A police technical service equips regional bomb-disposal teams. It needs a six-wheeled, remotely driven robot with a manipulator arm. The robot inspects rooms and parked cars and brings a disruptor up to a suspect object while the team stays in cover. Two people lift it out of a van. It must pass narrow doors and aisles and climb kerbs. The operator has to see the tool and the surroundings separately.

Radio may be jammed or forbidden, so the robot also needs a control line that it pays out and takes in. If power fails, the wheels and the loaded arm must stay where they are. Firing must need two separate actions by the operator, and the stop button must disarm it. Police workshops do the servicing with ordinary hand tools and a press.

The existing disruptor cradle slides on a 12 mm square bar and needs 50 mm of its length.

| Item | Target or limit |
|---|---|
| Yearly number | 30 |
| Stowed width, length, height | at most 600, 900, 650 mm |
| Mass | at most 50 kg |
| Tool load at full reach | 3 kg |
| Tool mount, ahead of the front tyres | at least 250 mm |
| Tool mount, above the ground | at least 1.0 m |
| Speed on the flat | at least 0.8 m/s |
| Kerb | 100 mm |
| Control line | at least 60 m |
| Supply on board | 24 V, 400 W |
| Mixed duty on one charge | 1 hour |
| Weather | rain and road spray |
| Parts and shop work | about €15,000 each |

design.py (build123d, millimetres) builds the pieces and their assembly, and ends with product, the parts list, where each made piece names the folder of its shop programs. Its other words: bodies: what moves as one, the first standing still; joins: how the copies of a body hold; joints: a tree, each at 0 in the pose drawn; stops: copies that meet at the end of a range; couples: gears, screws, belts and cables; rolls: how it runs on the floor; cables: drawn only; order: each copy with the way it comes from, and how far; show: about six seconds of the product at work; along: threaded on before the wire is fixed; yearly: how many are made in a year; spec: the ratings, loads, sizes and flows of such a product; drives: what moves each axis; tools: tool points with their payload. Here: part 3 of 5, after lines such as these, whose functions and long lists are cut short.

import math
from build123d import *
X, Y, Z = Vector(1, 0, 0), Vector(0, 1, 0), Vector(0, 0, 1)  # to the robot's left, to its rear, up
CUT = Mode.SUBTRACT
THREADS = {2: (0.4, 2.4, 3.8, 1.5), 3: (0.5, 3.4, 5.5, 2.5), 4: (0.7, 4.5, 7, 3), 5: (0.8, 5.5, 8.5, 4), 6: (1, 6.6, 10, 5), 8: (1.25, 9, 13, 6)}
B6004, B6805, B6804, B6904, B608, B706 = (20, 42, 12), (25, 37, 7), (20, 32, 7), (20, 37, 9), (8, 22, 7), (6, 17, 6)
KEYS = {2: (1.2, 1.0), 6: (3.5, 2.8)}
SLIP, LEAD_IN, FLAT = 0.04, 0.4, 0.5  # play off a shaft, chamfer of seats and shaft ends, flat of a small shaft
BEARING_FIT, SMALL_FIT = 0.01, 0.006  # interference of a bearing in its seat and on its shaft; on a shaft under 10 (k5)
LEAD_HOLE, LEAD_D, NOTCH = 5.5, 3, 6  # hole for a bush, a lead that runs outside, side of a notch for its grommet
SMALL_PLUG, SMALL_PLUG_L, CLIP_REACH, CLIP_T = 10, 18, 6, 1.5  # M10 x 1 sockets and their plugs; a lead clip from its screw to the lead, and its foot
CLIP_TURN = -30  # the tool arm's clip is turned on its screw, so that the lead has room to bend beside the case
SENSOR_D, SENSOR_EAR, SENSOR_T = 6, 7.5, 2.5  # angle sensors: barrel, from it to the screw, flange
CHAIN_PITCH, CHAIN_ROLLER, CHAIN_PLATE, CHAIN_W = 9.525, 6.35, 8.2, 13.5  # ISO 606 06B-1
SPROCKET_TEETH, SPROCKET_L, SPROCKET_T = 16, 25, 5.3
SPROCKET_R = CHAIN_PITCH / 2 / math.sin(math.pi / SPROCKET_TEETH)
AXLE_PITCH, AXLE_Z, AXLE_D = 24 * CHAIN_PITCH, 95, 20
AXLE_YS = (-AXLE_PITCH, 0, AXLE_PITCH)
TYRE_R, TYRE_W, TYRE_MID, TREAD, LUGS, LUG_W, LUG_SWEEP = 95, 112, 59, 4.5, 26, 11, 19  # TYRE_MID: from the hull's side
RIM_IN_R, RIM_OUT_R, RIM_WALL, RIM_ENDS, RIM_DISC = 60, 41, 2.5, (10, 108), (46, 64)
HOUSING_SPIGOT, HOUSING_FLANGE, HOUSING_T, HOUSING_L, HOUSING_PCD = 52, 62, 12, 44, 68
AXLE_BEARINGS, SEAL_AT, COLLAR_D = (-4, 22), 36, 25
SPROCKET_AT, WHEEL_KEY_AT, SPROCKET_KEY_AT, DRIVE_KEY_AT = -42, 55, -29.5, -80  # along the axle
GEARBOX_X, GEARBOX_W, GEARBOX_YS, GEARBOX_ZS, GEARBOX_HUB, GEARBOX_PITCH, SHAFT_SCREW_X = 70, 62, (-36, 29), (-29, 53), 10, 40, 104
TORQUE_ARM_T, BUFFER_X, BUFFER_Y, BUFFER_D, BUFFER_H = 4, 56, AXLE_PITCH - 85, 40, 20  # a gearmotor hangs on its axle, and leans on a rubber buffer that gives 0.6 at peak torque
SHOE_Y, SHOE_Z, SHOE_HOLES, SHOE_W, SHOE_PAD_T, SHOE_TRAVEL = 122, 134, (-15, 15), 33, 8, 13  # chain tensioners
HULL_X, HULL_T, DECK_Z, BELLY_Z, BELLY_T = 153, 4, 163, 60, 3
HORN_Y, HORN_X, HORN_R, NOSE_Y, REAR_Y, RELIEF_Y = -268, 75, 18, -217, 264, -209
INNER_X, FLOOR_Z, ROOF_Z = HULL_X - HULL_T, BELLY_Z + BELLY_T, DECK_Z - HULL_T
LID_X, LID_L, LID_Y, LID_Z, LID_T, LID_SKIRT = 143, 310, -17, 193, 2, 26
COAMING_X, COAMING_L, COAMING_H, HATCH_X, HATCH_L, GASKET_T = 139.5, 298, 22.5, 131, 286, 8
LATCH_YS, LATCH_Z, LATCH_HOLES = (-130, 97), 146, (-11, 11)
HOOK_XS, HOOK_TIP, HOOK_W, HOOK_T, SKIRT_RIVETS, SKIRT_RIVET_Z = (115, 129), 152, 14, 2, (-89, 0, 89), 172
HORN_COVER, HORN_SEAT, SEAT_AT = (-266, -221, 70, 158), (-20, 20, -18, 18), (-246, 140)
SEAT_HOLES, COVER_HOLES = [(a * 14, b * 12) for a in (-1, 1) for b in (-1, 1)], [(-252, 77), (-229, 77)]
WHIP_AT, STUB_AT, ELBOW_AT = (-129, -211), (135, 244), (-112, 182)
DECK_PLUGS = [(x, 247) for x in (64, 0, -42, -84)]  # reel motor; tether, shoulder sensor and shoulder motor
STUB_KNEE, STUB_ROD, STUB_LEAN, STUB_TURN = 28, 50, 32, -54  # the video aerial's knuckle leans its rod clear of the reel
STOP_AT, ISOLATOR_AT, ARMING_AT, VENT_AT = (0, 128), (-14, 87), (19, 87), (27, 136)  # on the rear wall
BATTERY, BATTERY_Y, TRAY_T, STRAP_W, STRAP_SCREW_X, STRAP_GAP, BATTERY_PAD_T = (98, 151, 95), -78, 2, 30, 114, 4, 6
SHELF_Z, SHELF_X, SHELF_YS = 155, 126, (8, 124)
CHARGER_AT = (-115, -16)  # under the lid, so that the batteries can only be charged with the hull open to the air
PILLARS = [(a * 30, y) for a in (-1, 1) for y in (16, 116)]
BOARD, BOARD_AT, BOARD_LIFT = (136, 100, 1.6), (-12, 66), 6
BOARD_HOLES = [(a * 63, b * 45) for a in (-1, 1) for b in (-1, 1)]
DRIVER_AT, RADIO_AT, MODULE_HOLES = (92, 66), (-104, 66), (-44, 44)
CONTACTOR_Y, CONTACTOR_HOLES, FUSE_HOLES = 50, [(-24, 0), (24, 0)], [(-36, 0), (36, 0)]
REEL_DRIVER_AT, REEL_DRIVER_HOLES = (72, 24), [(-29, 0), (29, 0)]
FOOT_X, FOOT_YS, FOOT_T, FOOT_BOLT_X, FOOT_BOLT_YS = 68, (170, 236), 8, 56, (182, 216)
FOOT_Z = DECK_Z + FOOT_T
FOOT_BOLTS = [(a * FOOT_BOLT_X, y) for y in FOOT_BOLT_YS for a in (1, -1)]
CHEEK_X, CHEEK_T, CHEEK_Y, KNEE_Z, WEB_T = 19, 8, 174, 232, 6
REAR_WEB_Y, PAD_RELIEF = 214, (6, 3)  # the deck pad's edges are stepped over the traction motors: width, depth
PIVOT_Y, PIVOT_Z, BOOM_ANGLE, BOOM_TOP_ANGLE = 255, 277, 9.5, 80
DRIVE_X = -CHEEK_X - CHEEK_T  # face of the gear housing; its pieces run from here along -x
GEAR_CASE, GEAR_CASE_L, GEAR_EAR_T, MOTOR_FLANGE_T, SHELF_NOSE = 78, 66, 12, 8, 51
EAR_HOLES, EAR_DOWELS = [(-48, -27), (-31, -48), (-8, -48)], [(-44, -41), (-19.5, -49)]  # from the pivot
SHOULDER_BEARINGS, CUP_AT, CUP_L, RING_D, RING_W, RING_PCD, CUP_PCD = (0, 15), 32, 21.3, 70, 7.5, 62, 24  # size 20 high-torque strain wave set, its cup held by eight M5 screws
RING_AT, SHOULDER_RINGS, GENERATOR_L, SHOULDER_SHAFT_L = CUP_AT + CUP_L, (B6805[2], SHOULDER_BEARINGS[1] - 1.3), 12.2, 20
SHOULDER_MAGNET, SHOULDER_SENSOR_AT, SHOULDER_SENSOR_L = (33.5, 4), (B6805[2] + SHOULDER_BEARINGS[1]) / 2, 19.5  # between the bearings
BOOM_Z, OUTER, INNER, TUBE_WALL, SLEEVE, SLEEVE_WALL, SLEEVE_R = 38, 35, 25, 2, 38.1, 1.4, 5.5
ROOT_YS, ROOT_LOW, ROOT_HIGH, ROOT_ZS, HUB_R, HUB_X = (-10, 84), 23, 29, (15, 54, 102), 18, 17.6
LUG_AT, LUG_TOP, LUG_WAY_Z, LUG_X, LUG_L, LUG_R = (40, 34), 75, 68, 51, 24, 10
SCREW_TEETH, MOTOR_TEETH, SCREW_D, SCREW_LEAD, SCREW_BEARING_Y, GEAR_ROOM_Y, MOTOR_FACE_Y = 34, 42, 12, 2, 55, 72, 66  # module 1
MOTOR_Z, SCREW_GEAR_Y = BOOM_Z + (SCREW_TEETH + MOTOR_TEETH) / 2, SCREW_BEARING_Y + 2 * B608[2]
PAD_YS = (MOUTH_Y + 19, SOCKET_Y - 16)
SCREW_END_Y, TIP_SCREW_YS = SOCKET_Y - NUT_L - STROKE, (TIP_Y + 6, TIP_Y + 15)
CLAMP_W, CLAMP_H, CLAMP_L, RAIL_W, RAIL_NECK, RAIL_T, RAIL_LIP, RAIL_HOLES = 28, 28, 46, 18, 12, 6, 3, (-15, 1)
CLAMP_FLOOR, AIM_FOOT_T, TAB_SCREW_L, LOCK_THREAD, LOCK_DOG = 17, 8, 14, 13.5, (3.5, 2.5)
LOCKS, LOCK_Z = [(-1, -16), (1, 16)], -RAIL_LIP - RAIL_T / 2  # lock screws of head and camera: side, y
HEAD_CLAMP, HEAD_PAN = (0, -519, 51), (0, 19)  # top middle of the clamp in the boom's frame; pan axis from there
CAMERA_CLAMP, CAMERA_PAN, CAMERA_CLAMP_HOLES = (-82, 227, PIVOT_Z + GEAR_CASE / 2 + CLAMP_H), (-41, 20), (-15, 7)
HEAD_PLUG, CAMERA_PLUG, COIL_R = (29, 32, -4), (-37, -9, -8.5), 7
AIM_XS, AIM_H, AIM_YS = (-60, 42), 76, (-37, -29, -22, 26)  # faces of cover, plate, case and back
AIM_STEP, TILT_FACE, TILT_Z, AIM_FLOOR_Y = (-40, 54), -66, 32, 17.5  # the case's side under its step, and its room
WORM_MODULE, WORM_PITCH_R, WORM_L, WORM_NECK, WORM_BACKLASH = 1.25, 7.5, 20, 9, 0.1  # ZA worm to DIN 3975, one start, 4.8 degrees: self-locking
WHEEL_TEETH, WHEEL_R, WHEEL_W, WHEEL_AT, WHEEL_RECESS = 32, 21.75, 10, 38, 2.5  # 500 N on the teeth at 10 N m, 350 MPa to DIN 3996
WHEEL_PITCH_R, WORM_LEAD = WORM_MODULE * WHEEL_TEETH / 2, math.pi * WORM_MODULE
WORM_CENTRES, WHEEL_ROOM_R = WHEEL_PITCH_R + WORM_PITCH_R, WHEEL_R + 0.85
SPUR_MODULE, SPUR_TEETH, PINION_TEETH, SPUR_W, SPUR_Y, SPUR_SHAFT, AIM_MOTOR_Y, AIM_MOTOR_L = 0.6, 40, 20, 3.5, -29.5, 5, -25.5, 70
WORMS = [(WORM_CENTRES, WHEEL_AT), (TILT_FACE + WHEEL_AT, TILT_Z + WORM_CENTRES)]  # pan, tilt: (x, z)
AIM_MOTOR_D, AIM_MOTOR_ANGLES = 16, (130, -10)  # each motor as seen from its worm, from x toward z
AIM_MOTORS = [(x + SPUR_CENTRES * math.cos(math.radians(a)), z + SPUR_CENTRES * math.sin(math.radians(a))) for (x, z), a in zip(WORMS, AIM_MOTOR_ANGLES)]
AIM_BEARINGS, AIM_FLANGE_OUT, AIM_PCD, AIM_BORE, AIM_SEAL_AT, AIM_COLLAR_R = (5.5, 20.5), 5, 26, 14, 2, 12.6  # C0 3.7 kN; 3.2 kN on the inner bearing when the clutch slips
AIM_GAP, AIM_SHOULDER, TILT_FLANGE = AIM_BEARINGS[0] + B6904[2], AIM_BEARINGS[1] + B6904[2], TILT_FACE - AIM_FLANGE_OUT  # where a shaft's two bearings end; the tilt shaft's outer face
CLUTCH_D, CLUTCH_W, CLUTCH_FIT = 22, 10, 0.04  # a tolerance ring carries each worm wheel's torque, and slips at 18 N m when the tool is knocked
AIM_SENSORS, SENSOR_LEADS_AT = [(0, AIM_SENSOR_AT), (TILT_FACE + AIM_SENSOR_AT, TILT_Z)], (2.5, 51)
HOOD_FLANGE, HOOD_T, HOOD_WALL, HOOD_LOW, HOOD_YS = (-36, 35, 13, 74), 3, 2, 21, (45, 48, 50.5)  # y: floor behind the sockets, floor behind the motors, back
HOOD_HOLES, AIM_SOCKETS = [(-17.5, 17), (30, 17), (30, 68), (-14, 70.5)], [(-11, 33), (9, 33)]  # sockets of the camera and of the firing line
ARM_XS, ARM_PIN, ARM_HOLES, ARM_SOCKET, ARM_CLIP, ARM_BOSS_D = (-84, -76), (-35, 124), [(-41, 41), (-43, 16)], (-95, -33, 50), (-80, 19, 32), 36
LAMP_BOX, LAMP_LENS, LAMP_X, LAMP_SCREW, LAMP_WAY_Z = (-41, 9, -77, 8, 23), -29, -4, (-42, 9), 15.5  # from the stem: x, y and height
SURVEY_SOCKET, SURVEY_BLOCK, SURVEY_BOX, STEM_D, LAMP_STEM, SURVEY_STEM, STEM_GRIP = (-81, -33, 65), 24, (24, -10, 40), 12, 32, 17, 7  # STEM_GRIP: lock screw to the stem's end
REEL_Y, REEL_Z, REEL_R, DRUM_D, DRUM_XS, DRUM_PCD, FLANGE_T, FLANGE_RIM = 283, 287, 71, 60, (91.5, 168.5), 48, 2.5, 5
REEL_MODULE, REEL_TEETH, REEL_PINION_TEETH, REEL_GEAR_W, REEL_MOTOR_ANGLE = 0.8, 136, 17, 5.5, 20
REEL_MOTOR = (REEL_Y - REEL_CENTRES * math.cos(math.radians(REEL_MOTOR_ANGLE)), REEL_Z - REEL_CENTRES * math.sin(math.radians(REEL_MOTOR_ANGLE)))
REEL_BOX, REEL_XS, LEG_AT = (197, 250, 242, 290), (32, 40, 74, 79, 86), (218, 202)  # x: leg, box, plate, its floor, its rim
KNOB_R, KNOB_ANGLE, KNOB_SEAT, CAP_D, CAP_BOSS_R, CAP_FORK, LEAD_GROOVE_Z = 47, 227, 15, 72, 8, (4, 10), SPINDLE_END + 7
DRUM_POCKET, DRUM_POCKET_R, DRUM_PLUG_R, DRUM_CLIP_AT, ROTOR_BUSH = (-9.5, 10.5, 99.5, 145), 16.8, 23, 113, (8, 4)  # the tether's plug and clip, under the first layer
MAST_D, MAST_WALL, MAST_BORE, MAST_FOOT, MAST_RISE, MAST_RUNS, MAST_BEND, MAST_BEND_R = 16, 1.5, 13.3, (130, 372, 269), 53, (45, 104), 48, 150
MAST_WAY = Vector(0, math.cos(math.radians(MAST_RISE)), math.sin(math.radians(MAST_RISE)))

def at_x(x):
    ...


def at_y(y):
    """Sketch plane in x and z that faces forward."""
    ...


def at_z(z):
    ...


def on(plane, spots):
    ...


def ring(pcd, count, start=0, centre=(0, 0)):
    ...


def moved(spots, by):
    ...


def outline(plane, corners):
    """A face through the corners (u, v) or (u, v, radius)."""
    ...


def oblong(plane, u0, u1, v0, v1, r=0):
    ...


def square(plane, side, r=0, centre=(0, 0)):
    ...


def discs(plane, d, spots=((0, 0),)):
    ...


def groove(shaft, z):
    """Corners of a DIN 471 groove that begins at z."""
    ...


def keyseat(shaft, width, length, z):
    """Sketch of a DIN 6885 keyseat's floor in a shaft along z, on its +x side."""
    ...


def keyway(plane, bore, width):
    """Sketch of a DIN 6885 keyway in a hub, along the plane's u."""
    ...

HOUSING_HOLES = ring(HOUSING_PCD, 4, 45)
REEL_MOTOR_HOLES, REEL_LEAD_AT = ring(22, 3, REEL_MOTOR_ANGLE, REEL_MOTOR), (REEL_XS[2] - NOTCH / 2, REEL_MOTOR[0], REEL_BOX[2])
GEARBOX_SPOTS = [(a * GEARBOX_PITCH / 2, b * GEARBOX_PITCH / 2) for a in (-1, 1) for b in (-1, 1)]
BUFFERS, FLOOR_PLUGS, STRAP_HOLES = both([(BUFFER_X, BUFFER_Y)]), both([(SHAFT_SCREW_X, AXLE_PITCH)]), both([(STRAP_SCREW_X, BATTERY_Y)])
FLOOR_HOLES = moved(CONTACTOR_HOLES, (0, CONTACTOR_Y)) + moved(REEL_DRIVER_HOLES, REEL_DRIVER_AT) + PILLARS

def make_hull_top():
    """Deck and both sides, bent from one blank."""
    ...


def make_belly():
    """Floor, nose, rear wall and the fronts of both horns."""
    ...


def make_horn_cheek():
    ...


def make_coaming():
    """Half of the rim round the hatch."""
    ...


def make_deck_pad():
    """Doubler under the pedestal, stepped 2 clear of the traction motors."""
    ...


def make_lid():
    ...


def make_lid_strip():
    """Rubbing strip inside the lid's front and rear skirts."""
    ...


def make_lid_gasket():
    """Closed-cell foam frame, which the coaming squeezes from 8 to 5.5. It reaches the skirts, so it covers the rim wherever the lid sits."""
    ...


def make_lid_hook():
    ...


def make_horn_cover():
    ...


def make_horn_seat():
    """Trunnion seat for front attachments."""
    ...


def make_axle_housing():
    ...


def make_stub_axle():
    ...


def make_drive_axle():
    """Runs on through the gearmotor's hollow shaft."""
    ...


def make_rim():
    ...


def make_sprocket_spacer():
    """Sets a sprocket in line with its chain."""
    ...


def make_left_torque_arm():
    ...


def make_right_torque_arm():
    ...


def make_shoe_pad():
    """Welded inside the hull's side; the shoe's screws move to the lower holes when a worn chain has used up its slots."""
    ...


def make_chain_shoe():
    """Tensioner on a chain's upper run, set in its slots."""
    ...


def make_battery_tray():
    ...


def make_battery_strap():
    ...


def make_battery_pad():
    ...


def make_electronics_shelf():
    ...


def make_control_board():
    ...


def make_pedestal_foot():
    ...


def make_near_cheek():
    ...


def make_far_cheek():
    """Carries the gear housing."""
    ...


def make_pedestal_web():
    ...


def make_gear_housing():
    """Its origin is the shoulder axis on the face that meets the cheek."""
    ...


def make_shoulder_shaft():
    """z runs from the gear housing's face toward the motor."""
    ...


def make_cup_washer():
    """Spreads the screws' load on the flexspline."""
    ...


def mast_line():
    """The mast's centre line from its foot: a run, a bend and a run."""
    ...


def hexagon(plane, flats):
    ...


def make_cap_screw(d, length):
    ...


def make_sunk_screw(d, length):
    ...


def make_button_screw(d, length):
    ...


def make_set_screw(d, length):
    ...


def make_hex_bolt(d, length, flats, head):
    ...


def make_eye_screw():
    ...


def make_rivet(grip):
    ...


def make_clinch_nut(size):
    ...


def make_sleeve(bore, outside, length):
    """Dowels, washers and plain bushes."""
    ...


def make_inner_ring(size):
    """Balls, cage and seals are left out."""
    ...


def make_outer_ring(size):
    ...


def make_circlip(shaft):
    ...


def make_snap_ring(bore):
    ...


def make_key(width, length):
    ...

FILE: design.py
def make_lip_seal():
    r, out = COLLAR_D / 2, B6004[1] / 2
    with BuildPart() as part:
        revolve(outline(Plane.XZ, [(out, 0), (out, 7), (r + 1.5, 7), (r, 2), (r + 1.6, 0.4), (r + 2.6, 1.4), (r + 2.1, 5), (out - 2.2, 5), (out - 2.2, 0)]), Axis.Z)
    return part.part


def make_flanged_bush():
    with BuildPart() as part:
        revolve(outline(Plane.XZ, [(6, -8), (6.54, -8), (7, -7.2), (7, 0), (10, 0), (10, 1, 0.2), (6.3, 1), (6, 0.7)]), Axis.Z)
    return part.part


def make_lead_bush():
    """Grips and seals its lead."""
    bore = LEAD_D / 2 - 0.1
    with BuildPart() as part:
        revolve(outline(Plane.XZ, [(bore, -3), (LEAD_HOLE / 2, -3), (LEAD_HOLE / 2, 0), (4, 0), (4, 1, 0.4), (bore, 1, 0.4)]), Axis.Z)
    return part.part


def make_notch_grommet():
    """Sits on its lead, and is squeezed into a square notch."""
    with BuildPart() as part:
        extrude(square(at_z(0), NOTCH + 0.2), -2.3)
        extrude(square(at_z(0), NOTCH + 2, 1), 1)
        extrude(discs(at_z(1), LEAD_D - 0.2), -3.3, mode=CUT)
    return part.part


def make_clutch_ring():
    """Corrugated spring strip, drawn as the room that its waves fill."""
    return make_sleeve(B6904[0] - SLIP / 2 - CLUTCH_FIT, CLUTCH_D + CLUTCH_FIT, CLUTCH_W)


def make_lead_clip():
    """Its screw is on the origin; the lead runs along y."""
    r = LEAD_D / 2 + 1
    with BuildPart() as part:
        extrude(oblong(at_z(0), -3.5, CLIP_REACH, -3.5, 3.5), CLIP_T)
        extrude(discs(at_y(3.5), 2 * r, [(CLIP_REACH, r + 0.1)]), 7)
        extrude(discs(at_y(3.5), LEAD_D - 0.2, [(CLIP_REACH, r + 0.1)]), 7, mode=CUT)
        extrude(discs(at_z(0), THREADS[3][1]), CLIP_T, mode=CUT)
    return part.part


def make_buffer():
    with BuildPart() as part:
        extrude(discs(at_z(0), BUFFER_D), BUFFER_H)
        for z, depth in ((0, 8), (BUFFER_H, -8)):
            extrude(discs(at_z(z), 8), depth, mode=CUT)
    return part.part


def make_pillar(size, flats, length, stud=0):
    with BuildPart() as part:
        extrude(hexagon(at_z(0), flats), length)
        extrude(discs(at_z(length), size), -min(length - 1, 10), mode=CUT)
        extrude(discs(at_z(0), size), -stud if stud else 10, mode=Mode.ADD if stud else CUT)
    return part.part


# ---------------------------------------------------------------- bought units
def make_tyre():
    """Chevron tyre for the left side; the right one is its mirror image."""
    mid, half, floor, w = TYRE_MID, TYRE_W / 2, TYRE_R - TREAD, LUG_W / 2
    crown = lambda r, side, corner: [(r - 8, mid - side, corner), (r + 4, mid, 173), (r - 8, mid + side, corner)]
    back = -(half + 1) * math.tan(math.radians(LUG_SWEEP))
    chevron = outline(at_x(floor - 33), [(-w, mid), (back - w, mid - half - 1), (back + w, mid - half - 1), (w, mid), (back + w, mid + half + 1), (back - w, mid + half + 1)])
    band = Solid.revolve(outline(Plane.XZ, [(floor - 23, mid - half + 0.5), *crown(TYRE_R, half - 0.5, 21), (floor - 23, mid + half - 0.5)]), 360, Axis.Z)
    lugs = band & Compound([Solid.extrude(chevron, X * 45).rotate(Axis.Z, 1 + 360 * k / LUGS) for k in range(LUGS)])
    with BuildPart() as part:
        revolve(outline(Plane.XZ, [(RIM_IN_R, RIM_ENDS[0] - 1), (RIM_IN_R + 4, mid - half + 2, 3), *crown(floor, half - 2, 16), (RIM_OUT_R + 8, mid + half - 2, 6), (RIM_OUT_R, RIM_ENDS[1]),
                                   (RIM_OUT_R, RIM_DISC[0] + 4), (RIM_IN_R, RIM_DISC[0] + 4)]), Axis.Z)
        add(lugs.solids())
        revolve(oblong(Plane.XZ, floor - 24, floor - 18, mid - half, mid + half, 2), Axis.Z)  # the rib round each sidewall
    return part.part


def sprocket(rows, hub):
    """z runs from the inner end; a tooth gap and the keyway lie on +x."""
    r, seat_r = SPROCKET_R, CHAIN_ROLLER / 2 + 0.1
    with BuildPart() as part:
        extrude(discs(at_z(0), hub), SPROCKET_L)
        for z in rows:
            with BuildSketch(at_z(z - SPROCKET_T / 2)):
                Circle(r + 2.2)
                with PolarLocations(r, SPROCKET_TEETH):
                    Circle(seat_r, mode=CUT)
                    Polygon((0, -seat_r), (3, -seat_r - 1.2), (3, seat_r + 1.2), (0, seat_r), align=None, mode=CUT)
            extrude(amount=SPROCKET_T)
        extrude(discs(at_z(0), AXLE_D), SPROCKET_L, mode=CUT)
        extrude(keyway(at_z(0), AXLE_D, 6), SPROCKET_L, mode=CUT)
    return part.part


def make_sprocket():
    return sprocket([SPROCKET_T / 2], 37)


def make_double_sprocket():
    return sprocket([SPROCKET_T / 2, SPROCKET_L - SPROCKET_T / 2], 37)


def make_chain():
    """Closed loop from a sprocket on the origin to one on +x; drawn taut and as one solid."""
    links, r = round(AXLE_PITCH / CHAIN_PITCH), SPROCKET_R
    half = [Vector(k * CHAIN_PITCH, r) for k in range(links)] + [Vector(AXLE_PITCH, 0) + Vector(0, r).rotate(Axis.Z, -360 * k / SPROCKET_TEETH) for k in range(SPROCKET_TEETH // 2)]
    pins = half + [Vector(AXLE_PITCH, 0) - p for p in half]
    places = [Location((p + q) / 2, (0, 0, math.degrees(math.atan2(q.Y - p.Y, q.X - p.X)))) for p, q in zip(pins, pins[1:] + pins[:1])]
    with BuildPart() as part:
        for z, t, these, height in ((2.9, 1.4, places[::2], CHAIN_PLATE), (4.3, 1.1, places[1::2], CHAIN_PLATE - 0.6)):
            with BuildSketch(at_z(z), at_z(-z - t)):
                with Locations(*these):
                    SlotCenterToCenter(CHAIN_PITCH, height)
            extrude(amount=t)
        extrude(discs(at_z(-2.9), CHAIN_ROLLER, [(p.X, p.Y) for p in pins]), 5.8)
        extrude(discs(at_z(-CHAIN_W / 2), 3.3, [(p.X, p.Y) for p in pins]), CHAIN_W)
    return part.part


def make_traction_motor():
    """Its origin is on the hollow shaft's axis, in the middle of the gear housing; the motor, brake and encoder point forward."""
    w = GEARBOX_W / 2
    with BuildPart() as part:
        extrude(oblong(at_x(-w), *GEARBOX_YS, *GEARBOX_ZS, 5), GEARBOX_W)
        extrude(discs(at_y(GEARBOX_YS[0]), 60, [(0, 25)]), 108)
        extrude(discs(at_y(GEARBOX_YS[0] - 108), 50, [(0, 25)]), 40)
        extrude(discs(at_x(-w), 32.2), GEARBOX_W, mode=CUT)
        for side in (1, -1):
            extrude(discs(at_x(side * w), 6, GEARBOX_SPOTS), -side * 12, mode=CUT)
    return part.part


def make_hollow_shaft():
    start, end, r = -GEARBOX_W / 2, GEARBOX_W / 2 + GEARBOX_HUB, AXLE_D / 2
    with BuildPart() as part:
        revolve(outline(Plane.XZ, [(r, start), (16, start), (16, end), (r + 1, end), (r, end - 1)]), Axis.Z)
        extrude(keyway(at_z(start), AXLE_D, 6), end - start, mode=CUT)
        extrude(discs(at_x(0), 5, [(0, SHAFT_SCREW_X - GEARBOX_X)]), -16, mode=CUT)
    return part.part


def wheel_flank(r, z, side):
    """Point of a gap's flank on the radius r at the height z: the furthest that the worm's thread reaches as the two roll."""
    reach = []
    for turn in (k / 200 for k in range(-120, 121)):
        across = WORM_CENTRES - r * math.cos(turn)
        out, middle = math.hypot(across, z) - WORM_PITCH_R, WORM_LEAD * math.atan2(z, across) / 2 / math.pi
        if out <= 1.25 * WORM_MODULE:
            half = WORM_LEAD / 4 + WORM_BACKLASH / 2 - out * math.tan(math.radians(20))
            reach.append(side * turn + (half - side * (r * math.sin(turn) - middle)) / WHEEL_PITCH_R)
    return Vector(r, 0, z).rotate(Axis.Z, math.degrees(side * max(reach)))


def wheel_gap(z):
    root = WORM_CENTRES - math.sqrt((WORM_PITCH_R + 1.25 * WORM_MODULE) ** 2 - z**2) + 0.05
    left, right = [[wheel_flank(root + (WHEEL_R + 0.2 - root) * k / 4, z, side) for k in range(5)] for side in (1, -1)]
    return Wire([Edge.make_spline(left), Edge.make_line(left[-1], right[-1]), Edge.make_spline(right[::-1]), Edge.make_line(right[0], left[0])])


def make_worm_wheel():
    """Throated, so that it bears on its worm along a line. The origin is the middle of the teeth, one of which lies on +x."""
    half, hub, floor, bore, r = WHEEL_W / 2, AIM_SHOULDER - WHEEL_AT, WHEEL_W / 2 - WHEEL_RECESS, (B6904[0] + SLIP) / 2, CLUTCH_D / 2
    gap = Solid.make_loft([wheel_gap(k * (half + 0.2) / 2) for k in range(-2, 3)])
    with BuildPart() as part:
        revolve(outline(Plane.XZ, [(r + 0.3, hub), (AIM_COLLAR_R, hub), (AIM_COLLAR_R, hub + 0.5), (15.5, hub + 0.5), (15.5, -half), (WHEEL_R, -half), (WHEEL_R, half), (14.5, half), (14.5, floor),
                                   (bore, floor), (bore, hub + CLUTCH_W), (r, hub + CLUTCH_W), (r, hub + 0.3)]), Axis.Z)
        revolve(discs(Plane.XZ, 2 * (WORM_PITCH_R - WORM_MODULE), [(WORM_CENTRES, 0)]), Axis.Z, mode=CUT)
        add([gap.rotate(Axis.Z, 360 * (k + 0.5) / WHEEL_TEETH) for k in range(WHEEL_TEETH)], mode=CUT)
    return part.part


def make_magnet(bearing, magnet, length):
    """Ring magnet on a hub, between the inner rings of two bearings."""
    bore, hub, r, rim = bearing[0] / 2 + 0.03, bearing[0] / 2 + 1.25, magnet[0] / 2, (length - magnet[1]) / 2
    with BuildPart() as part:
        revolve(outline(Plane.XZ, [(bore, 0.05), (hub, 0.05), (hub, rim), (r, rim), (r, length - rim), (hub, length - rim), (hub, length - 0.05), (bore, length - 0.05)]), Axis.Z)
    return part.part


def make_angle_sensor(length):
    """Its flange stands on z = 0, with the ear on +x; the barrel's tip reads a ring magnet from the side."""
    with BuildPart() as part:
        extrude(oblong(at_z(0), -4.5, SENSOR_EAR + 4, -4.5, 4.5, 4), SENSOR_T)
        extrude(discs(at_z(0), SENSOR_D), -length)
        extrude(discs(at_z(0), THREADS[3][1], [(SENSOR_EAR, 0)]), SENSOR_T, mode=CUT)
    return part.part


def make_junction_block():
    with BuildPart() as part:
        extrude(oblong(at_z(0), -9, 9, -5, 5, 0.5), 3.5)
        for x in (-4.4, 4.4):
            extrude([oblong(at_z(3.5), x - 4, x + 4, y - 1.5, y + 1.5) for y in (-3.2, 0.2)], 2)  # its four plugs
    return part.part


def make_gearmotor(d, length, boss, shaft, size, spots):
    """Motor or planetary gearmotor: its face lies on z = 0 and its shaft points along +z."""
    with BuildPart() as part:
        revolve(outline(Plane.XZ, [(0, -length), (d / 2 - 2, -length), (d / 2, 2 - length), (d / 2, -0.45 * length - 1), (d / 2 - 0.4, -0.45 * length), (d / 2, -0.45 * length + 1), (d / 2, 0),
                                   (boss / 2 - 0.02, 0), (boss / 2 - 0.02, 2), (shaft / 2 + 0.05, 2), (shaft / 2 + 0.05, -4.1), (0, -4.1)]), Axis.Z)
        extrude(discs(at_z(0), size, spots), -2 * size, mode=CUT)
    return part.part


def make_motor_shaft(d, length, flat=0):
    """flat: the length of the flat at its end."""
    with BuildPart() as part:
        extrude(discs(at_z(-4), d), length + 4)
        if flat:
            extrude(oblong(at_z(length), d / 2 - FLAT, d, -d, d), -flat, mode=CUT)
    return part.part


def make_stepped_shaft():
    """The shoulder motor's shaft; an end screw draws the wave generator against its step."""
    step = GEAR_CASE_L + MOTOR_FLANGE_T - RING_AT - GENERATOR_L
    with BuildPart() as part:
        extrude(discs(at_z(-4), 10), step + 4)
        extrude(discs(at_z(step), 9), SHOULDER_SHAFT_L - step)
        extrude(oblong(at_z(step), 4.5 - FLAT, 9, -9, 9), SHOULDER_SHAFT_L, mode=CUT)
        extrude(discs(at_z(SHOULDER_SHAFT_L), 5), -9, mode=CUT)
    return part.part


def make_circular_spline():
    with BuildPart() as part:
        extrude(discs(at_z(0), RING_D), RING_W)
        extrude(discs(at_z(0), 50.9) + discs(at_z(0), 3.5, ring(RING_PCD, 12, 15)), RING_W, mode=CUT)
    return part.part


def make_flexspline():
    low = -CUP_L
    with BuildPart() as part:
        revolve(outline(Plane.XZ, [(8, low), (16, low), (16, low + 0.3), (24.9, low + 0.3, 2.4), (24.9, -0.6), (25.2, 0), (25.2, RING_W), (24.3, RING_W), (24.3, low + 0.9, 1.8), (16, low + 0.9), (16, low + 4.3), (8, low + 4.3)]), Axis.Z)
        extrude(discs(at_z(low), THREADS[5][1], ring(CUP_PCD, 8)), 4.3, mode=CUT)
    return part.part


def make_wave_generator():
    with BuildPart() as part:
        revolve(outline(Plane.XZ, [(4.5, 0), (24.1, 0), (24.1, 7.2), (22.2, 7.2), (22.2, 4), (19.4, 4), (19.4, 7.2), (10.5, 7.2), (10.5, GENERATOR_L), (4.5, GENERATOR_L)]), Axis.Z)
        extrude(discs(at_x(0), 3, [(0, 9.8)]), 11, mode=CUT)
    return part.part


def make_lead_screw():
    """Rolled Tr12 x 2, whose ends are turned below the thread's root of 9.5; z is the boom's y."""
    r, tight, tip, clip = B608[0] / 2, (B608[0] + SMALL_FIT) / 2, SCREW_END_Y - 6, SCREW_GEAR_Y + 12
    with BuildPart() as part:
        revolve(outline(Plane.XZ, [(0, tip - 3), (r, tip - 3), *groove(8, tip - 0.9), (r, SCREW_END_Y), (SCREW_D / 2, SCREW_END_Y), (SCREW_D / 2, SCREW_BEARING_Y), (tight, SCREW_BEARING_Y), (tight, SCREW_GEAR_Y), (r, SCREW_GEAR_Y),
                                   *groove(8, clip), (r, clip + 2), (0, clip + 2)]), Axis.Z)
        extrude(keyseat(8, 2, 8, clip - 5), 2, mode=CUT)
    return part.part


def make_battery():
    w, length, h = BATTERY
    with BuildPart() as part:
        extrude(oblong(at_z(0), -w / 2, w / 2, -length / 2, length / 2, 3), h)
        for x in (-28, 28):
            extrude(oblong(at_z(h), x - 3.2, x + 3.2, length / 2 - 20, length / 2 - 8), 5)  # 6.3 mm tabs
    return part.part

def make_module(w, length, h, spots, d, foot):
    """A boxed electrical unit on a base with two holes."""
    reach = max(abs(v) for spot in spots for v in spot) + 5
    with BuildPart() as part:
        extrude(oblong(at_z(0), -w / 2, w / 2, -length / 2, length / 2, 2), h)
        extrude(oblong(at_z(0), *((-reach, reach, -8, 8) if spots[0][0] else (-8, 8, -reach, reach)), 3), foot)
        extrude(discs(at_z(0), d, spots), foot, mode=CUT)
    return part.part


def make_panel_part(thread, head):
    """Stands on a panel at z = 0; head is its half section."""
    with BuildPart() as part:
        revolve(outline(Plane.XZ, [(0, -thread[1]), (thread[0] / 2, -thread[1]), (thread[0] / 2, 0), *head, (0, head[-1][1])]), Axis.Z)
    return part.part


def make_contact_block(d, side, length):
    with BuildPart() as part:
        extrude(square(at_z(0), side, 3), length)
        extrude(discs(at_z(0), d), min(10, length), mode=CUT)
    return part.part


def make_aerial(base, low, high, height):
    with BuildPart() as part:
        revolve(outline(Plane.XZ, [(0, -9), (5, -9), (5, 0), (base / 2 - 2, 0), (base / 2 - 2, 18), (low / 2, 19), (high / 2, 0.45 * height), (high / 2, height, 1.5), (0, height)]), Axis.Z)
        extrude(hexagon(at_z(0), base), 7)
    return part.part


def make_knuckle_aerial():
    """Its rod leans toward +x."""
    with BuildPart() as part:
        revolve(outline(Plane.XZ, [(0, -9), (5, -9), (5, 0), (4, 0), (4, 14), (4.6, 14.5), (4.6, STUB_KNEE + 3, 3), (0, STUB_KNEE + 3)]), Axis.Z)
        extrude(hexagon(at_z(0), 12), 7)
        extrude(discs(Plane((0, 0, STUB_KNEE), z_dir=Z.rotate(Axis.Y, STUB_LEAN)), 5), STUB_ROD)
    return part.part


def make_elbow_plug():
    with BuildPart() as part:
        revolve(outline(Plane.XZ, [(0, -9), (11, -9), (11, 0), (14, 0), (14, 4), (11, 4), (11, 8), (13, 8), (13, 20), (11, 20), (11, 50, 8), (0, 50)]), Axis.Z)
        extrude(discs(at_x(0), 20, [(0, 38)]), 16)
    return part.part


def make_latch():
    """Draw latch, shut, on a wall at x = 0; its eye leans in over the hook, and is screwed in or out to set the gasket's squeeze."""
    pin = Vector(19, 0, 6)
    rest = Vector(HOOK_TIP - 4 - HULL_X, 0, LID_Z + HOOK_T + 2.35 - LATCH_Z)
    with BuildPart() as part:
        extrude(oblong(at_x(0), -16, 16, -5, 5, 4), 2)
        extrude(outline(at_y(6), [(0, -8), (0, 7), (14, 4), (12, -8, 3)]), 12)
        extrude(outline(at_y(4.5), [(9, 1), (21, 12, 3), (25, 4, 3), (15, -24, 2), (11, -23, 1)]), 9)
        extrude(discs(at_y(9), 7, [(pin.X, pin.Z)]), 18)
        lean = (rest - pin).normalized()
        eye = rest - lean * 7.5
        extrude(discs(Plane(pin, z_dir=lean), 4.5), (eye - pin).length - 7)
        add(Solid.make_torus(7.5, 1.75, Plane(eye, x_dir=Y, z_dir=lean.cross(Y))))
        extrude(discs(at_x(0), THREADS[3][1], [(d, 0) for d in LATCH_HOLES]), 2, mode=CUT)
    return part.part


def make_camera(hood):
    with BuildPart() as part:
        revolve(outline(Plane.XZ, [(0, -42), (9.5, -42), (9.5, 0), (12, 0), (12, hood - 4), (11.5, hood - 3.5), (12, hood - 3), (12, hood), (10, hood), (9, hood - 3), (5, hood - 3), (4, hood - 2), (0, hood - 1.5)]), Axis.Z)
    return part.part


def make_lamp():
    with BuildPart() as part:
        extrude(oblong(at_z(-4), -10.4, 10.4, -6.9, 6.9, 2.5), 3)
        extrude(discs(at_z(-1), 4, [(5 * a - 7.5, b * 3.3) for a in range(4) for b in (-1, 1)]), 1.5)
    return part.part


def make_slip_ring():
    with BuildPart() as part:
        revolve(outline(Plane.XZ, [(0, -20), (6.25, -20), (6.25, 0), (2.55, 0), (2.55, -6.1), (0, -6.1)]), Axis.Z)
    return part.part


def make_tether_coil():
    """75 m of cable as it lies on the drum, drawn as one solid."""
    (start, end), turns = DRUM_XS, 19
    step = (end - start - 0.2) / turns
    top = [corner for k in range(turns) for corner in ((REEL_R - 6, start + 0.1 + k * step), (REEL_R - 1.5 + (k * 7 % 3 - 1) * 0.7, start + 0.1 + (k + 0.5) * step, 1.2))]
    with BuildPart() as part:
        revolve(outline(Plane.XZ, [(DRUM_D / 2, start + 0.1), *top, (REEL_R - 6, end - 0.1), (DRUM_D / 2, end - 0.1)]), Axis.Z)
    return part.part


def make_cable_tie():
    with BuildPart() as part:
        extrude(square(at_y(1.8), SLEEVE + 2, SLEEVE_R + 1), 3.6)
        extrude(oblong(at_y(2.5), SLEEVE / 2, SLEEVE / 2 + 5, -14, -8), 5)
        extrude(square(at_y(2.5), SLEEVE, SLEEVE_R), 5, mode=CUT)
    return part.part


# ---------------------------------------------------------------- places
def at(origin, z=Z, x=None):
    """A place whose z axis points along z."""
    return Plane(origin, x_dir=x, z_dir=z).location


def along(points, z, frame=Location()):
    return [frame * at(p, z) for p in points]


def within(frames, places):
    return [frame * place for frame in frames for place in places]


def raised(frames, *heights):
    return within(frames, [Pos(0, 0, z) for z in heights])


def keyed(frames, shaft, width, z):
    return within(frames, [at((shaft / 2 - KEYS[width][0], 0, z), X, Z)])


def meshed(origin, z, toward, count):
    """Place of a gear that turns a gap toward its mate."""
    return at(origin, z, toward) * Rot(0, 0, 180 / count)


SIDES = (1, -1)  # left, right
AXLES = [at((side * HULL_X, y, AXLE_Z), X * side, Z) for side in SIDES for y in AXLE_YS]  # front, middle, rear of each side
STUB_AXLES, DRIVE_AXLES = [AXLES[k] for k in (0, 1, 3, 4)], [AXLES[2], AXLES[5]]
CHAIN_XS = [HULL_X + SPROCKET_AT + z for z in (SPROCKET_L - SPROCKET_T / 2, SPROCKET_T / 2)]  # front chain, rear chain
GEARBOX_FACES = [Pos(side * (GEARBOX_X - GEARBOX_W / 2), AXLE_PITCH, AXLE_Z) for side in SIDES]
LID = Pos(0, LID_Y, LID_Z)
HOOKS = [Pos(0, y, LID_Z) * Rot(0, 0, turn) for turn in (0, 180) for y in LATCH_YS]
LATCHES = [Pos(side * HULL_X, y, LATCH_Z) * Rot(0, 0, 90 - 90 * side) for side in SIDES for y in LATCH_YS]
STRIPS = [at((0, LID_Y + end * (LID_L / 2 - LID_T), SKIRT_RIVET_Z), -Y * end, X * end) for end in (-1, 1)]
SEATS = [at((side * (HORN_X - BELLY_T), *SEAT_AT), -X * side, Y) for side in SIDES]
SHOES = [at((side * (INNER_X - SHOE_PAD_T), y, SHOE_Z), -X * side, -Y * side) for side in SIDES for y in (-SHOE_Y, SHOE_Y)]
PANEL = [at((x, REAR_Y, z), Y, X) for x, z in (STOP_AT, ISOLATOR_AT, ARMING_AT, VENT_AT)]
BEHIND = [place * Pos(0, 0, -BELLY_T) * Rot(180, 0, 0) for place in PANEL]
SHELF_TOP, TRAY_TOP = SHELF_Z + BELLY_T, FLOOR_Z + TRAY_T
CHARGER = Pos(*CHARGER_AT, SHELF_TOP)
STRAP_UNDERSIDE = Pos(0, BATTERY_Y, TRAY_TOP + BATTERY[2] + STRAP_GAP)
BOOM = Pos(0, PIVOT_Y, PIVOT_Z) * Rot(-BOOM_ANGLE, 0, 0)
BOOM_Y, BOOM_UP = Y.rotate(Axis.X, -BOOM_ANGLE), Z.rotate(Axis.X, -BOOM_ANGLE)
TUBES = BOOM * Pos(0, 0, BOOM_Z)
SCREW = TUBES * at((0, 0, 0), Y, Z)
BOOM_MOTOR = BOOM * at((0, MOTOR_FACE_Y, MOTOR_Z), Y, X)
MOTOR_GEAR = BOOM * meshed((0, SCREW_GEAR_Y + 5, MOTOR_Z), Y, -Z, MOTOR_TEETH)
PADS = [TUBES * at(way * (OUTER / 2 - TUBE_WALL) + Y * PAD_YS[0], way, Y.cross(way)) for way in (X, -X, Z, -Z)] + [TUBES * at(way * INNER / 2 + Y * PAD_YS[1], -way, Y.cross(way)) for way in (X, -X, Z, -Z)]
GEAR_HOUSING = Pos(DRIVE_X, PIVOT_Y, PIVOT_Z)
DRIVE, DRIVE_SHAFT = GEAR_HOUSING * at((0, 0, 0), -X, Z), GEAR_HOUSING * at((0, 0, 0), -X, BOOM_UP)
SHOULDER_MOTOR = DRIVE * Pos(0, 0, GEAR_CASE_L + MOTOR_FLANGE_T) * Rot(180, 0, 0)
CLAMPS = [BOOM * Pos(*HEAD_CLAMP), Pos(*CAMERA_CLAMP)]  # the head comes first in every list of the two aiming units
UNITS = [clamp * Pos(*pan, AIM_FOOT_T + AIM_FLANGE_OUT) for clamp, pan in zip(CLAMPS, (HEAD_PAN, CAMERA_PAN))]
HEAD, CAMERA = UNITS
OUTPUTS = within(UNITS, [at((0, 0, 0), Z, X), at((TILT_FACE, 0, TILT_Z), X, Z)])  # pan and tilt of each unit
WORM_PLACES = within(UNITS, [at((x, 0, z), -Y, way) for (x, z), way in zip(WORMS, (-X, -Z))])
AIM_MOTOR_PLACES = within(UNITS, [at((x, AIM_MOTOR_Y, z), -Y, way) for (x, z), way in zip(AIM_MOTORS, (X, Z))])
PINIONS = within(UNITS, [meshed((x, SPUR_Y, z), -Y, -X.rotate(Axis.Y, -a), PINION_TEETH) * Rot(0, 0, a * SPUR_TEETH / PINION_TEETH) for (x, z), a in zip(AIM_MOTORS, AIM_MOTOR_ANGLES)])
LAMP, SURVEY = HEAD * Pos(*ARM_SOCKET), CAMERA * Pos(*SURVEY_SOCKET)
LOCK_SCREWS = [clamp * at((side * (RAIL_W / 2 + LOCK_THREAD), y, LOCK_Z), X * side, Y) for clamp, (side, y) in zip(CLAMPS, LOCKS)]
STEM_SCREW = LAMP * at((0, -STEM_D / 2 - TAB_SCREW_L + SLIP / 2, STEM_GRIP - LAMP_STEM), -Y, X) * Rot(0, 0, -30)
TAB_SCREWS = [SURVEY * at((0, 0, -SURVEY_BLOCK), -Z, Y), HEAD * at((ARM_XS[1], *ARM_PIN), X, Y) * Rot(0, 0, 25)]
SENSORS = within(UNITS, [at((x, AIM_YS[1], z), -Y, way) for (x, z), way in zip(AIM_SENSORS, (-X, -Z))]) + [GEAR_HOUSING * at((-SHOULDER_SENSOR_AT, GEAR_CASE / 2, 0), Y, -X)]
CAMERA_SOCKETS, FIRING_SOCKETS = [within(UNITS, [at((x, HOOD_YS[2], z), Y)]) for x, z in AIM_SOCKETS]
PLUGS = [CLAMPS[0] * at(HEAD_PLUG, Y), CLAMPS[1] * at(CAMERA_PLUG, -Y), BOOM * at((*LUG_AT, ROOT_ZS[1]), -Z)]
REEL = at((0, REEL_Y, REEL_Z), X, Y)
SMALL_PLUGS = [*CAMERA_SOCKETS, LAMP * at((LAMP_LENS, LAMP_BOX[3], LAMP_WAY_Z), Y)]
DRUM_PLUG, (REEL_PLUG, TETHER_PLUG, SENSOR_PLUG, SHOULDER_PLUG) = REEL * at((DRUM_PLUG_R, 0, DRUM_POCKET[3]), -Z), along(on(at_z(DECK_Z), DECK_PLUGS), Z)
LEAD_CLIPS = [HEAD * at(ARM_CLIP, Y, Z) * Rot(0, 0, CLIP_TURN), REEL * at((DRUM_POCKET_R, CLIP_REACH, DRUM_CLIP_AT), X, -Y)]
LEAD_BUSH, REEL_GROMMET = SURVEY * at((0, SURVEY_BOX[2], SURVEY_BOX[0] / 2), Y), at(REEL_LEAD_AT, -Z, X)
REEL_TOWARD = Vector(0, REEL_MOTOR[0] - REEL_Y, REEL_MOTOR[1] - REEL_Z).normalized()
REEL_MOTOR_PLACE = at((REEL_XS[2], *REEL_MOTOR), X, -REEL_TOWARD)
REEL_PINION_TURN = -math.degrees(math.atan2(REEL_TOWARD.Z, REEL_TOWARD.Y)) % (360 / REEL_TEETH) * REEL_TEETH / REEL_PINION_TEETH
REEL_PINION = meshed((REEL_XS[3] + 1, *REEL_MOTOR), X, -REEL_TOWARD, REEL_PINION_TEETH) * Rot(0, 0, -REEL_PINION_TURN)
KNOB = REEL * Pos(*ring(2 * KNOB_R, 1, KNOB_ANGLE)[0], DRUM_XS[1] + FLANGE_RIM)
MAST = at(MAST_FOOT, MAST_WAY, X)
MAST_TIP = MAST * at(mast_line()[3], mast_line()[4])
PLUG_HEAD = [(9.5, 0), (9.5, 2), (8, 2), (8, 4), (9.5, 4), (9.5, 8), (9, 8.5), (9.5, 9), (9.5, 14), (8.3, 14), (8.3, 22), (5.5, 26), (5.5, 28)]
SMALL_HEAD = [(6, 0), (6, 2), (5, 2), (5, 3), (6, 3), (6, 10), (5, 10), (5, 15), (3, SMALL_PLUG_L)]
SLIM_HEAD = [(6, 0), (6, 2), (4, 2), (4, 3), (5, 3), (5, 10), (4, 10), (4, 15), (2.5, SMALL_PLUG_L)]
AIM_MOTOR_SPOTS, BOOM_MOTOR_SPOTS, SHOULDER_MOTOR_SPOTS, REEL_MOTOR_SPOTS = ring(12.4, 2), ring(22, 4, 45), ring(28, 4, 45), ring(22, 3)


def copies(piece, places):
    return [place * piece for place in places]


if __name__ == "__main__":
    tyre, aim_motor, aim_motor_shaft = make_tyre(), make_gearmotor(AIM_MOTOR_D, AIM_MOTOR_L, 7, 3, 2, AIM_MOTOR_SPOTS), make_motor_shaft(3, 7.5, SPUR_W)
    assembly = Compound(children=[
        Location() * make_hull_top(),  # Hull top-1
        Location() * make_belly(),  # Belly-1
        *copies(make_horn_cheek(), [Pos(HORN_X, 0, 0), Pos(-HORN_X - HULL_T, 0, 0)]),  # Horn cheek
        *copies(make_coaming(), [Pos(0, LID_Y, DECK_Z) * Rot(0, 0, turn) for turn in (0, 180)]),  # Coaming
        Pos(0, 0, ROOF_Z - FOOT_T) * make_deck_pad(),  # Deck pad-1
        *copies(make_horn_cover(), [Pos(HORN_X - BELLY_T, 0, 0), Pos(-HORN_X, 0, 0)]),  # Horn cover
        *copies(make_horn_seat(), SEATS),  # Horn seat
        *copies(make_sunk_screw(3, 12), within(SEATS, along(on(at_z(6), SEAT_HOLES), Z))),  # Seat screw
        *copies(make_button_screw(5, 6), raised(SEATS, 4.5)),  # Seat stud
        *copies(make_button_screw(3, 6), [at(p, -X * side) for side in SIDES for p in on(at_x(side * (HORN_X - BELLY_T)), COVER_HOLES)]),  # Horn screw
        LID * make_lid(),  # Lid-1
        LID * Pos(0, 0, -LID_T - GASKET_T) * make_lid_gasket(),  # Lid gasket-1
        *copies(make_lid_strip(), STRIPS),  # Lid strip
        *copies(make_rivet(LID_T + 1.5), within(STRIPS, along([(u, 0, 1.5) for u in SKIRT_RIVETS], Z))),  # Skirt rivet
        *copies(make_lid_hook(), HOOKS),  # Lid hook
        *copies(make_rivet(LID_T + HOOK_T), within(HOOKS, along([(u, 0, HOOK_T) for u in HOOK_XS], Z))),  # Hook rivet
        *copies(make_latch(), LATCHES),  # Latch
        *copies(make_button_screw(3, 6), within(LATCHES, along([(2, d, 0) for d in LATCH_HOLES], X))),  # Latch screw
        Pos(*WHIP_AT, DECK_Z) * make_aerial(17, 11, 7, 114),  # Whip aerial-1
        Pos(*STUB_AT, DECK_Z) * Rot(0, 0, STUB_TURN) * make_knuckle_aerial(),  # Video aerial-1
        Pos(*ELBOW_AT, DECK_Z) * Rot(0, 0, -25) * make_elbow_plug(),  # Arm plug-1
        REEL_PLUG * make_panel_part((SMALL_PLUG, 6), SMALL_HEAD),  # Reel plug-1
        SENSOR_PLUG * make_panel_part((SMALL_PLUG, 6), SMALL_HEAD),  # Sensor plug-1
        SHOULDER_PLUG * make_panel_part((SMALL_PLUG, 6), SMALL_HEAD),  # Shoulder plug-1
        *copies(make_panel_part((SMALL_PLUG, 6), SLIM_HEAD), [TETHER_PLUG, DRUM_PLUG]),  # Tether plug

        *copies(make_axle_housing(), AXLES),  # Axle housing
        *copies(make_clinch_nut(6), within(AXLES, along(on(at_z(-HULL_T), HOUSING_HOLES), -Z))),  # Housing nut
        *copies(make_cap_screw(6, 20), within(AXLES, along(on(at_z(HOUSING_T), HOUSING_HOLES), Z))),  # Housing screw
        *copies(make_outer_ring(B6004), raised(AXLES, *AXLE_BEARINGS)),  # Axle bearing outer
        *copies(make_inner_ring(B6004), raised(AXLES, *AXLE_BEARINGS)),  # Axle bearing inner
        *copies(make_lip_seal(), raised(AXLES, SEAL_AT)),  # Axle seal
        *copies(make_stub_axle(), STUB_AXLES),  # Stub axle
        *copies(make_drive_axle(), DRIVE_AXLES),  # Drive axle
        *copies(make_circlip(AXLE_D), raised(AXLES, AXLE_BEARINGS[0] - 1.25)),  # Axle circlip
        *copies(make_key(6, 14), keyed(AXLES, AXLE_D, 6, WHEEL_KEY_AT)),  # Wheel key
        *copies(make_key(6, 20), keyed(AXLES, AXLE_D, 6, SPROCKET_KEY_AT)),  # Sprocket key
        *copies(make_key(6, 20), keyed(DRIVE_AXLES, AXLE_D, 6, DRIVE_KEY_AT)),  # Drive key
        *copies(make_sprocket(), [place for k in (0, 3) for place in (AXLES[k] * Pos(0, 0, SPROCKET_AT + SPROCKET_L) * Rot(180, 0, 0), AXLES[k + 2] * Pos(0, 0, SPROCKET_AT))]),  # Sprocket
        *copies(make_double_sprocket(), raised(AXLES[1::3], SPROCKET_AT)),  # Double sprocket
        *copies(make_sprocket_spacer(), raised(AXLES, SPROCKET_AT + SPROCKET_L)),  # Sprocket spacer
        *copies(make_circlip(AXLE_D), raised(STUB_AXLES, SPROCKET_AT - 1.25)),  # Sprocket circlip
        *copies(make_chain(), [at((side * x, y, AXLE_Z), X, Y) for side in SIDES for x, y in zip(CHAIN_XS, AXLE_YS)]),  # Chain
        *copies(make_shoe_pad(), raised(SHOES, -SHOE_PAD_T)),  # Shoe pad
        *copies(make_chain_shoe(), SHOES),  # Chain shoe
        *copies(make_sleeve(5.3, 15, 1.2), within(SHOES, along([(u, 0, SHOE_W) for u in SHOE_HOLES], Z))),  # Shoe washer
        *copies(make_hex_bolt(5, 40, 8, 3.5), within(SHOES, along([(u, 0, SHOE_W + 1.2) for u in SHOE_HOLES], Z))),  # Shoe screw
        *copies(make_traction_motor(), [Pos(side * GEARBOX_X, AXLE_PITCH, AXLE_Z) for side in SIDES]),  # Traction motor
        *copies(make_hollow_shaft(), raised(DRIVE_AXLES, GEARBOX_X - HULL_X)),  # Traction shaft
        *copies(make_set_screw(5, 6), within(DRIVE_AXLES, [at((SLIP / 4 - AXLE_D / 2 - 6, 0, SHAFT_SCREW_X - HULL_X), -X)])),  # Shaft screw
        GEARBOX_FACES[0] * make_left_torque_arm(),  # Left torque arm-1
        GEARBOX_FACES[1] * make_right_torque_arm(),  # Right torque arm-1
        *copies(make_button_screw(6, 12), [face * at(p, -X * side) for face, side in zip(GEARBOX_FACES, SIDES) for p in on(at_x(-side * TORQUE_ARM_T), GEARBOX_SPOTS)]),  # Gearbox screw
        *copies(make_buffer(), along(on(at_z(FLOOR_Z), BUFFERS), Z)),  # Torque buffer
        *copies(make_button_screw(8, 10), along(on(at_z(FLOOR_Z + BUFFER_H + TORQUE_ARM_T), BUFFERS), Z) + along(on(at_z(BELLY_Z), BUFFERS), -Z)),  # Buffer screw
        *copies(make_panel_part((SMALL_PLUG, 4), [(6.5, 0), (6.5, 3, 1)]), along(on(at_z(BELLY_Z), FLOOR_PLUGS), -Z) + FIRING_SOCKETS[1:]),  # Blank plug
        *copies(make_rim(), AXLES),  # Rim
        *copies(tyre, AXLES[:3]),  # Left tyre
        *copies(mirror(tyre, Plane.XZ), AXLES[3:]),  # Right tyre
        *copies(make_sleeve(8.4, 24, 2), raised(AXLES, RIM_DISC[1])),  # Wheel washer
        *copies(make_cap_screw(8, 16), raised(AXLES, RIM_DISC[1] + 2)),  # Wheel screw

        Pos(0, BATTERY_Y, FLOOR_Z) * make_battery_tray(),  # Battery tray-1
        *copies(make_battery(), [Pos(side * BATTERY[0] / 2, BATTERY_Y, TRAY_TOP) for side in SIDES]),  # Battery
        STRAP_UNDERSIDE * Pos(0, 0, -BATTERY_PAD_T) * make_battery_pad(),  # Battery pad-1
        Pos(0, BATTERY_Y, TRAY_TOP) * make_battery_strap(),  # Battery strap-1
        *copies(make_clinch_nut(4), along(on(at_z(BELLY_Z), STRAP_HOLES), -Z)),  # Strap nut
        *copies(make_button_screw(4, 10), along(on(at_z(TRAY_TOP + TRAY_T), STRAP_HOLES), Z)),  # Strap screw
        STRAP_UNDERSIDE * Pos(0, 0, TRAY_T) * make_module(60, 26, 22, FUSE_HOLES, 4, 6),  # Fuse block-1
        *copies(make_button_screw(4, 8), along(on(at_z(0), FUSE_HOLES), -Z, STRAP_UNDERSIDE)),  # Fuse screw
        Pos(0, CONTACTOR_Y, FLOOR_Z) * make_module(36, 34, 44, CONTACTOR_HOLES, 4, 6),  # Contactor-1
        Pos(*REEL_DRIVER_AT, FLOOR_Z) * make_module(48, 34, 20, REEL_DRIVER_HOLES, 4, 6),  # Reel driver-1
        *copies(make_button_screw(4, 8), along(on(at_z(BELLY_Z), FLOOR_HOLES), -Z)),  # Floor screw
        *copies(make_pillar(4, 7, SHELF_Z - FLOOR_Z), along(on(at_z(FLOOR_Z), PILLARS), Z)),  # Shelf pillar
        Pos(0, 0, SHELF_Z) * make_electronics_shelf(),  # Electronics shelf-1
        *copies(make_button_screw(4, 10), along(on(at_z(SHELF_TOP), PILLARS), Z)),  # Shelf screw
        *copies(make_pillar(3, 5.5, BOARD_LIFT, 5), along(on(at_z(SHELF_TOP), moved(BOARD_HOLES, BOARD_AT)), Z)),  # Board standoff
        Pos(*BOARD_AT, SHELF_TOP + BOARD_LIFT) * make_control_board(),  # Control board-1
        *copies(make_button_screw(3, 6), along(on(at_z(SHELF_TOP + BOARD_LIFT + BOARD[2]), moved(BOARD_HOLES, BOARD_AT)), Z)),  # Board screw
        Pos(*DRIVER_AT, SHELF_TOP) * make_module(62, 78, 21, [(0, y) for y in MODULE_HOLES], 3.4, 2),  # Traction driver-1
        Pos(*RADIO_AT, SHELF_TOP) * make_module(40, 78, 18, [(0, y) for y in MODULE_HOLES], 3.4, 2),  # Radio-1
        *copies(make_button_screw(3, 6), along(on(at_z(SHELF_TOP + 2), [(x, y + d) for x, y in (DRIVER_AT, RADIO_AT) for d in MODULE_HOLES]), Z)),  # Module screw
        PANEL[0] * make_panel_part((22, 12), [(14.5, 0), (14.5, 9), (9, 11), (9, 16), (15, 17), (15, 26, 4)]),  # Stop button-1
        BEHIND[0] * make_contact_block(22, 30, 38),  # Stop contacts-1
        PANEL[1] * make_panel_part((16, 12), [(13, 0), (13, 5), (9, 6), (9, 18, 2)]),  # Isolator knob-1
        BEHIND[1] * make_contact_block(16, 32, 38),  # Isolator contacts-1
        PANEL[2] * make_panel_part((16, 24), [(10, 0), (10, 3), (8.5, 3), (8.5, 10, 1)]),  # Arming switch-1
        CHARGER * make_panel_part((16, 12), [(10, 0), (10, 3), (9, 3), (9, 12, 1)]),  # Charging socket-1
        PANEL[3] * make_panel_part((16, 8), [(10, 0), (10, 4), (8.5, 4), (8.5, 6, 1)]),  # Breather-1
        *copies(make_contact_block(16, 20, 4), BEHIND[2:] + [CHARGER * Pos(0, 0, -BELLY_T) * Rot(180, 0, 0)]),  # Socket nut

        Pos(0, 0, DECK_Z) * make_pedestal_foot(),  # Pedestal foot-1
        Pos(CHEEK_X, 0, 0) * make_near_cheek(),  # Near cheek-1
        Pos(DRIVE_X, 0, 0) * make_far_cheek(),  # Far cheek-1
        *copies(make_pedestal_web(), [Pos(0, y, 0) for y in (CHEEK_Y, REAR_WEB_Y)]),  # Pedestal web
        *copies(make_hex_bolt(8, 20, 13, 5.3), along(on(at_z(FOOT_Z), FOOT_BOLTS[:2]), Z)),  # Foot bolt
        *copies(make_eye_screw(), [at(p, Z, X) * Rot(0, 0, 25) for p in on(at_z(FOOT_Z), FOOT_BOLTS[2:])]),  # Eye screw
        at((CHEEK_X, PIVOT_Y, PIVOT_Z), -X) * make_flanged_bush(),  # Shoulder bush-1
        GEAR_HOUSING * make_gear_housing(),  # Gear housing-1
        *copies(make_sleeve(0, 5, 16), along(on(at_x(6), EAR_DOWELS), -X, GEAR_HOUSING)),  # Housing dowel
        *copies(make_cap_screw(6, 20), along(on(at_x(-GEAR_EAR_T), EAR_HOLES), -X, GEAR_HOUSING)),  # Ear screw
        *copies(make_outer_ring(B6805), raised([DRIVE], *SHOULDER_BEARINGS)),  # Shoulder bearing outer
        *copies(make_inner_ring(B6805), raised([DRIVE], *SHOULDER_BEARINGS)),  # Shoulder bearing inner
        *copies(make_snap_ring(B6805[1]), raised([DRIVE], *(z + 0.05 for z in SHOULDER_RINGS))),  # Shoulder snap ring
        DRIVE_SHAFT * make_shoulder_shaft(),  # Shoulder shaft-1
        DRIVE_SHAFT * Pos(0, 0, B6805[2]) * make_magnet(B6805, SHOULDER_MAGNET, SHOULDER_BEARINGS[1] - B6805[2]),  # Shoulder magnet-1
        SENSORS[4] * make_angle_sensor(SHOULDER_SENSOR_L),  # Shoulder sensor-1
        DRIVE_SHAFT * Pos(0, 0, -1.25) * make_circlip(B6805[0]),  # Shoulder circlip-1
        keyed([DRIVE_SHAFT], 20, 6, DRIVE_X)[0] * make_key(6, 32),  # Shoulder key-1
        DRIVE_SHAFT * Pos(0, 0, RING_AT) * make_flexspline(),  # Flexspline-1
        DRIVE_SHAFT * Pos(0, 0, CUP_AT + 4.3) * make_cup_washer(),  # Cup washer-1
        *copies(make_cap_screw(5, 12), along(on(at_z(CUP_AT + 6.3), ring(CUP_PCD, 8)), Z, DRIVE_SHAFT)),  # Cup screw
        DRIVE * Pos(0, 0, RING_AT) * make_circular_spline(),  # Circular spline-1
        *copies(make_cap_screw(3, 12), along(on(at_z(RING_AT + RING_W), ring(RING_PCD, 12, 15)), Z, DRIVE)),  # Ring screw
